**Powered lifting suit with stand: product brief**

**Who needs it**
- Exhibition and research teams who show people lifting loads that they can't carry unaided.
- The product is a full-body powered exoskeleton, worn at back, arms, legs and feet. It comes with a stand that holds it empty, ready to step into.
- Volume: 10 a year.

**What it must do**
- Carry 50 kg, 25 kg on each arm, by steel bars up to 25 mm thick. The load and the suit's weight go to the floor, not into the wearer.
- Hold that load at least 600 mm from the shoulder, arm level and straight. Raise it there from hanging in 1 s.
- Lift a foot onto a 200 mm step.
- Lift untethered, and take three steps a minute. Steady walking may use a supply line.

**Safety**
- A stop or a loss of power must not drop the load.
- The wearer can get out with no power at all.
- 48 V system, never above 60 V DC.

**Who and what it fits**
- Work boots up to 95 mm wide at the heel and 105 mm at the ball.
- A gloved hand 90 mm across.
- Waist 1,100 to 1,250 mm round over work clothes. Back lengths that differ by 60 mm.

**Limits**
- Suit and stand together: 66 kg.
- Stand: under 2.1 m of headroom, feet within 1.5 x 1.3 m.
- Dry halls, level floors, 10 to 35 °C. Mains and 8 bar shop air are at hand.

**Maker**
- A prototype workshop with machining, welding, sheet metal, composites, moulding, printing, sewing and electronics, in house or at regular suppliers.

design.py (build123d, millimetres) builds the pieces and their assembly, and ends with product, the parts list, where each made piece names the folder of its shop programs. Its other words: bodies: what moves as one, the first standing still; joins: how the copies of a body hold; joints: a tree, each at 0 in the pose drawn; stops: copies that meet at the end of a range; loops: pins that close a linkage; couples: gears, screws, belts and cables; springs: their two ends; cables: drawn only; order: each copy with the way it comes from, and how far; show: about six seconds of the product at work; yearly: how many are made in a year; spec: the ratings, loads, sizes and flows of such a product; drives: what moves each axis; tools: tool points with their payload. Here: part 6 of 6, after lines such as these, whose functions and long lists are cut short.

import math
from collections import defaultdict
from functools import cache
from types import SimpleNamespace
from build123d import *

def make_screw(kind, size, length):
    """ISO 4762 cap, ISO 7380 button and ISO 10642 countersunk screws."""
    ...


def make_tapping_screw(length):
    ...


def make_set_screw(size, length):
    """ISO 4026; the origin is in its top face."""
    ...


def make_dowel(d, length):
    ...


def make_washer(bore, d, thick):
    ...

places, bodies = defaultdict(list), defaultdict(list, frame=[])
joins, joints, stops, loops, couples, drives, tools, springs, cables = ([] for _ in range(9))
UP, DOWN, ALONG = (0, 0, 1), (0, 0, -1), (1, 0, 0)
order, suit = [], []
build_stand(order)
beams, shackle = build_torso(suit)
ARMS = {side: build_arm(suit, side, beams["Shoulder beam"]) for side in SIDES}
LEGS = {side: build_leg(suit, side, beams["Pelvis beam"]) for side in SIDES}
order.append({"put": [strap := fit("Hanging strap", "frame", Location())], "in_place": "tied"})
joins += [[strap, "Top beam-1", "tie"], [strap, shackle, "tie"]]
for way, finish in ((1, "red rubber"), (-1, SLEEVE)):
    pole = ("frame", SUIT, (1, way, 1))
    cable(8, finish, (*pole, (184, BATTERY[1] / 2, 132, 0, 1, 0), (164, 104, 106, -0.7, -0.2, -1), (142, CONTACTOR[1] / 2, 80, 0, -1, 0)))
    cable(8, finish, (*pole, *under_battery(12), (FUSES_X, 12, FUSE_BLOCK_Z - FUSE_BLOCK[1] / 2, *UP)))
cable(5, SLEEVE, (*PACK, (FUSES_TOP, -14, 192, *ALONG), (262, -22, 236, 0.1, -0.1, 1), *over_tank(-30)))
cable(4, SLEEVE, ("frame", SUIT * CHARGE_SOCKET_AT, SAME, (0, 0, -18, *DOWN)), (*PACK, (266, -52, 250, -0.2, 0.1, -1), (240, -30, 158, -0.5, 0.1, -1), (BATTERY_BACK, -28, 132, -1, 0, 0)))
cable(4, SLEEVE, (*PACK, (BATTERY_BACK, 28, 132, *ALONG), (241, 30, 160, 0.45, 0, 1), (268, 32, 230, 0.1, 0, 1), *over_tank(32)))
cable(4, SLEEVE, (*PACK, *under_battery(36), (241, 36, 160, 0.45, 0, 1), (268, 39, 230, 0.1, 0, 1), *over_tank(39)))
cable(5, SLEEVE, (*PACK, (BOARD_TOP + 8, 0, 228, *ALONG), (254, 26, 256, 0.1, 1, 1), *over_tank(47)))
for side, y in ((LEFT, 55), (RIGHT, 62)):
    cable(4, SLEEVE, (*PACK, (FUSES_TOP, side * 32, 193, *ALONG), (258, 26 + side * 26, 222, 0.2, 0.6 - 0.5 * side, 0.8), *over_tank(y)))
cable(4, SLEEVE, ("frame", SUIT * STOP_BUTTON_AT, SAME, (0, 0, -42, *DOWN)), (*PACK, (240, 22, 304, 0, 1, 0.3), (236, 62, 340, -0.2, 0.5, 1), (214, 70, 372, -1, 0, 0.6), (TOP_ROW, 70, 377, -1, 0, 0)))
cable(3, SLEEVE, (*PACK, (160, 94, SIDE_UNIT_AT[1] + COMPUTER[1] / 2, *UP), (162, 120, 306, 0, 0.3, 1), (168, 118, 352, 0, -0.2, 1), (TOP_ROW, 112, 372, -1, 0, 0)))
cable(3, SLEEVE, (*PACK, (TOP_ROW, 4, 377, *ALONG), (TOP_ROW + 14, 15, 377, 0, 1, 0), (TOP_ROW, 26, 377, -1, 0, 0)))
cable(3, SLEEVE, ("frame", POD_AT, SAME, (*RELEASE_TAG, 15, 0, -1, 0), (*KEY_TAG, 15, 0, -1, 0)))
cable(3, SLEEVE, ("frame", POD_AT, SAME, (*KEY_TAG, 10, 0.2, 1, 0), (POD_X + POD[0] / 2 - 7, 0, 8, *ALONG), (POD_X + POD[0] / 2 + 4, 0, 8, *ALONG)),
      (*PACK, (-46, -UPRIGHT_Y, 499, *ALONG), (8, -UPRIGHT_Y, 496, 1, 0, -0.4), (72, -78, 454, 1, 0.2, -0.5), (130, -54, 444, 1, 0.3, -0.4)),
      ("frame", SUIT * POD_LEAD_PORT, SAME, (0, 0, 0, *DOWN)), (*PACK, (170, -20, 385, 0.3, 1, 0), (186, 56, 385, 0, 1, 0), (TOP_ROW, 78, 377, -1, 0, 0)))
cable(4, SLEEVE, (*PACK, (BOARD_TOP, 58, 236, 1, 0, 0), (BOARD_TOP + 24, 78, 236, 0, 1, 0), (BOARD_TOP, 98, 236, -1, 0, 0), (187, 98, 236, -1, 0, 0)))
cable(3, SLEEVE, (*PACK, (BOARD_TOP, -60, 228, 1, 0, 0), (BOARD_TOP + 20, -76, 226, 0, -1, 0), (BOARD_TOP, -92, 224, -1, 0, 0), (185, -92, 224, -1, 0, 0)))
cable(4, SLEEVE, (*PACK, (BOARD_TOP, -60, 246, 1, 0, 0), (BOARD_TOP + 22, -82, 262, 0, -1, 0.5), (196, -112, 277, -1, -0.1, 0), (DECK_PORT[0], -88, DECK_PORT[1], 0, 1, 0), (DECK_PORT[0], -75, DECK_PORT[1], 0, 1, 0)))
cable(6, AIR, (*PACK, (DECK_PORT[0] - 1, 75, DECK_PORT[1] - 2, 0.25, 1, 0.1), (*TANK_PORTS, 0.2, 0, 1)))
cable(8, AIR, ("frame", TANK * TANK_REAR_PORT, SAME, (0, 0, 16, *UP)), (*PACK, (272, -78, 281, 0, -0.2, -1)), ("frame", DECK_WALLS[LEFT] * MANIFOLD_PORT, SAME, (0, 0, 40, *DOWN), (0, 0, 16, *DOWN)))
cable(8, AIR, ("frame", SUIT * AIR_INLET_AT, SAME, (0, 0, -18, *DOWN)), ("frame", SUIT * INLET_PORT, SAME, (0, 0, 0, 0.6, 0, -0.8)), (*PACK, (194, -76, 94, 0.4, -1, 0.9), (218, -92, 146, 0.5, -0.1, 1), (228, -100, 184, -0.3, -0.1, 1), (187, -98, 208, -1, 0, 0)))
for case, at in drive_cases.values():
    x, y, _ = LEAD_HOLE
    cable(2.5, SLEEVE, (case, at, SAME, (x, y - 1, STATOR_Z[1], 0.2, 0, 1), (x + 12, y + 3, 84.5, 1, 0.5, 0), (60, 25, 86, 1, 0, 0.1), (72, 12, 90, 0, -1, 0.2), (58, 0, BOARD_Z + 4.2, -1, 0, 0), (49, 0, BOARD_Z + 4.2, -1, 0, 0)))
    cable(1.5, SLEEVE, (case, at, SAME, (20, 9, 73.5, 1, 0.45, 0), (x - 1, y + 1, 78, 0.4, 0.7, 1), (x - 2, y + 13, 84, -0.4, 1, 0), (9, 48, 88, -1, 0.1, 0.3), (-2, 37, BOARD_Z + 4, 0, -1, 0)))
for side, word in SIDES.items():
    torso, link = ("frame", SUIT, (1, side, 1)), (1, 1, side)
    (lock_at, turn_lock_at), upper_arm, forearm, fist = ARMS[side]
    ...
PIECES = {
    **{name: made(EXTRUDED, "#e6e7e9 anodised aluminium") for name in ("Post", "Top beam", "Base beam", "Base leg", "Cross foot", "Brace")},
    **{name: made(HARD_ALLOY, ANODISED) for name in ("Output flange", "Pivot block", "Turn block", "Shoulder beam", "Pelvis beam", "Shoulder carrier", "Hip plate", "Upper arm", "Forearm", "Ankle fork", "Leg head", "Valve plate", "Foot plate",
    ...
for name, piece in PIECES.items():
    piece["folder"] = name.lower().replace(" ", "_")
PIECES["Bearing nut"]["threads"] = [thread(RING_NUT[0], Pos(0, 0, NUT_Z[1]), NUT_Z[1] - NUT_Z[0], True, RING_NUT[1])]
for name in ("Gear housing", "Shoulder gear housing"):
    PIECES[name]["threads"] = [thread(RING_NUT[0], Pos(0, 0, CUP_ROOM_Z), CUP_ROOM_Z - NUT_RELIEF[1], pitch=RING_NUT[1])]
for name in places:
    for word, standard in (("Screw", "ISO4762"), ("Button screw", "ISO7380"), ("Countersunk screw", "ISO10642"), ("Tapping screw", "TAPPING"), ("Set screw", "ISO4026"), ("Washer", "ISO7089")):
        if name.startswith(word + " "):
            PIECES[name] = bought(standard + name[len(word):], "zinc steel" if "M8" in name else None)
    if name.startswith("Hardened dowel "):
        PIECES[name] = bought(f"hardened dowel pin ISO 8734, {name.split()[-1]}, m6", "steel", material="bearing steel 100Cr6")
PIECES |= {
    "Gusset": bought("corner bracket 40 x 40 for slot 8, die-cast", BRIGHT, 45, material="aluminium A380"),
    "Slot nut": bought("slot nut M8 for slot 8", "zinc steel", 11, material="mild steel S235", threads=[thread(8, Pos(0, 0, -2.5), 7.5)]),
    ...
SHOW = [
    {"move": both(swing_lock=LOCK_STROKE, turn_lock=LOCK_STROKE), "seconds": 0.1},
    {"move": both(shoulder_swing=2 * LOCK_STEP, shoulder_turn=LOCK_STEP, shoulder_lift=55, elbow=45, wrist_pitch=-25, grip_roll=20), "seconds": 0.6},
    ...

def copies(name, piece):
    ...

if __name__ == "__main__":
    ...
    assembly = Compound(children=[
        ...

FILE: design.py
        *copies("Countersunk screw M5x25", make_screw("countersunk", 5, 25)),  # Countersunk screw M5x25
        *copies("Hardened dowel 4x40", make_dowel(4, 40)),  # Hardened dowel 4x40
        *copies("Hardened dowel 4x60", make_dowel(4, 60)),  # Hardened dowel 4x60
        *copies("Hardened dowel 6x12", make_dowel(6, 12)),  # Hardened dowel 6x12
        *copies("Hardened dowel 6x16", make_dowel(6, 16)),  # Hardened dowel 6x16
        *copies("Hardened dowel 8x16", make_dowel(8, 16)),  # Hardened dowel 8x16
        *copies("Hardened dowel 8x20", make_dowel(8, 20)),  # Hardened dowel 8x20
        *copies("Hardened dowel 8x30", make_dowel(8, 30)),  # Hardened dowel 8x30
        *copies("Hardened dowel 10x45", make_dowel(10, 45)),  # Hardened dowel 10x45
        *copies("Hardened dowel 12x20", make_dowel(12, 20)),  # Hardened dowel 12x20
        *copies("Hardened dowel 12x32", make_dowel(12, 32)),  # Hardened dowel 12x32
        *copies("Screw M3x6", make_screw("cap", 3, 6)),  # Screw M3x6
        *copies("Screw M3x16", make_screw("cap", 3, 16)),  # Screw M3x16
        *copies("Screw M4x8", make_screw("cap", 4, 8)),  # Screw M4x8
        *copies("Screw M4x12", make_screw("cap", 4, 12)),  # Screw M4x12
        *copies("Screw M4x25", make_screw("cap", 4, 25)),  # Screw M4x25
        *copies("Screw M4x35", make_screw("cap", 4, 35)),  # Screw M4x35
        *copies("Screw M4x40", make_screw("cap", 4, 40)),  # Screw M4x40
        *copies("Screw M4x60", make_screw("cap", 4, 60)),  # Screw M4x60
        *copies("Screw M5x16", make_screw("cap", 5, 16)),  # Screw M5x16
        *copies("Screw M5x35", make_screw("cap", 5, 35)),  # Screw M5x35
        *copies("Screw M5x45", make_screw("cap", 5, 45)),  # Screw M5x45
        *copies("Screw M5x50", make_screw("cap", 5, 50)),  # Screw M5x50
        *copies("Screw M6x20", make_screw("cap", 6, 20)),  # Screw M6x20
        *copies("Screw M6x25", make_screw("cap", 6, 25)),  # Screw M6x25
        *copies("Screw M6x30", make_screw("cap", 6, 30)),  # Screw M6x30
        *copies("Screw M6x45", make_screw("cap", 6, 45)),  # Screw M6x45
        *copies("Screw M8x20", make_screw("cap", 8, 20)),  # Screw M8x20
        *copies("Screw M8x25", make_screw("cap", 8, 25)),  # Screw M8x25
        *copies("Set screw M3x3", make_set_screw(3, 3)),  # Set screw M3x3
        *copies("Tapping screw 3.5x9.5", make_tapping_screw(9.5)),  # Tapping screw 3.5x9.5
        *copies("Tapping screw 3.5x13", make_tapping_screw(13)),  # Tapping screw 3.5x13
        *copies("Washer M6", make_washer(6.4, 12, 1.6)),  # Washer M6
        *copies("Wide washer M5", make_washer(5.3, 15, 1.2)),  # Wide washer M5
    ])

product = {
    "name": "CEXO-03 full-body powered exoskeleton on its stand",
    "yearly": 10,
    "pieces": PIECES,
    "bodies": dict(bodies),
    "joins": joins,
    "joints": joints,
    "stops": stops,
    "loops": loops,
    "couples": couples,
    "drives": drives,
    "tools": tools,
    "springs": springs,
    "cables": cables,
    "order": order,
    "show": SHOW,
    "spec": {"grams": 66000, "volts": 48, "loads": [{"on": tool["on"], "at": tool["at"], "way": DOWN, "newtons": 9.81 * tool["payload_kg"]} for tool in tools]},
}
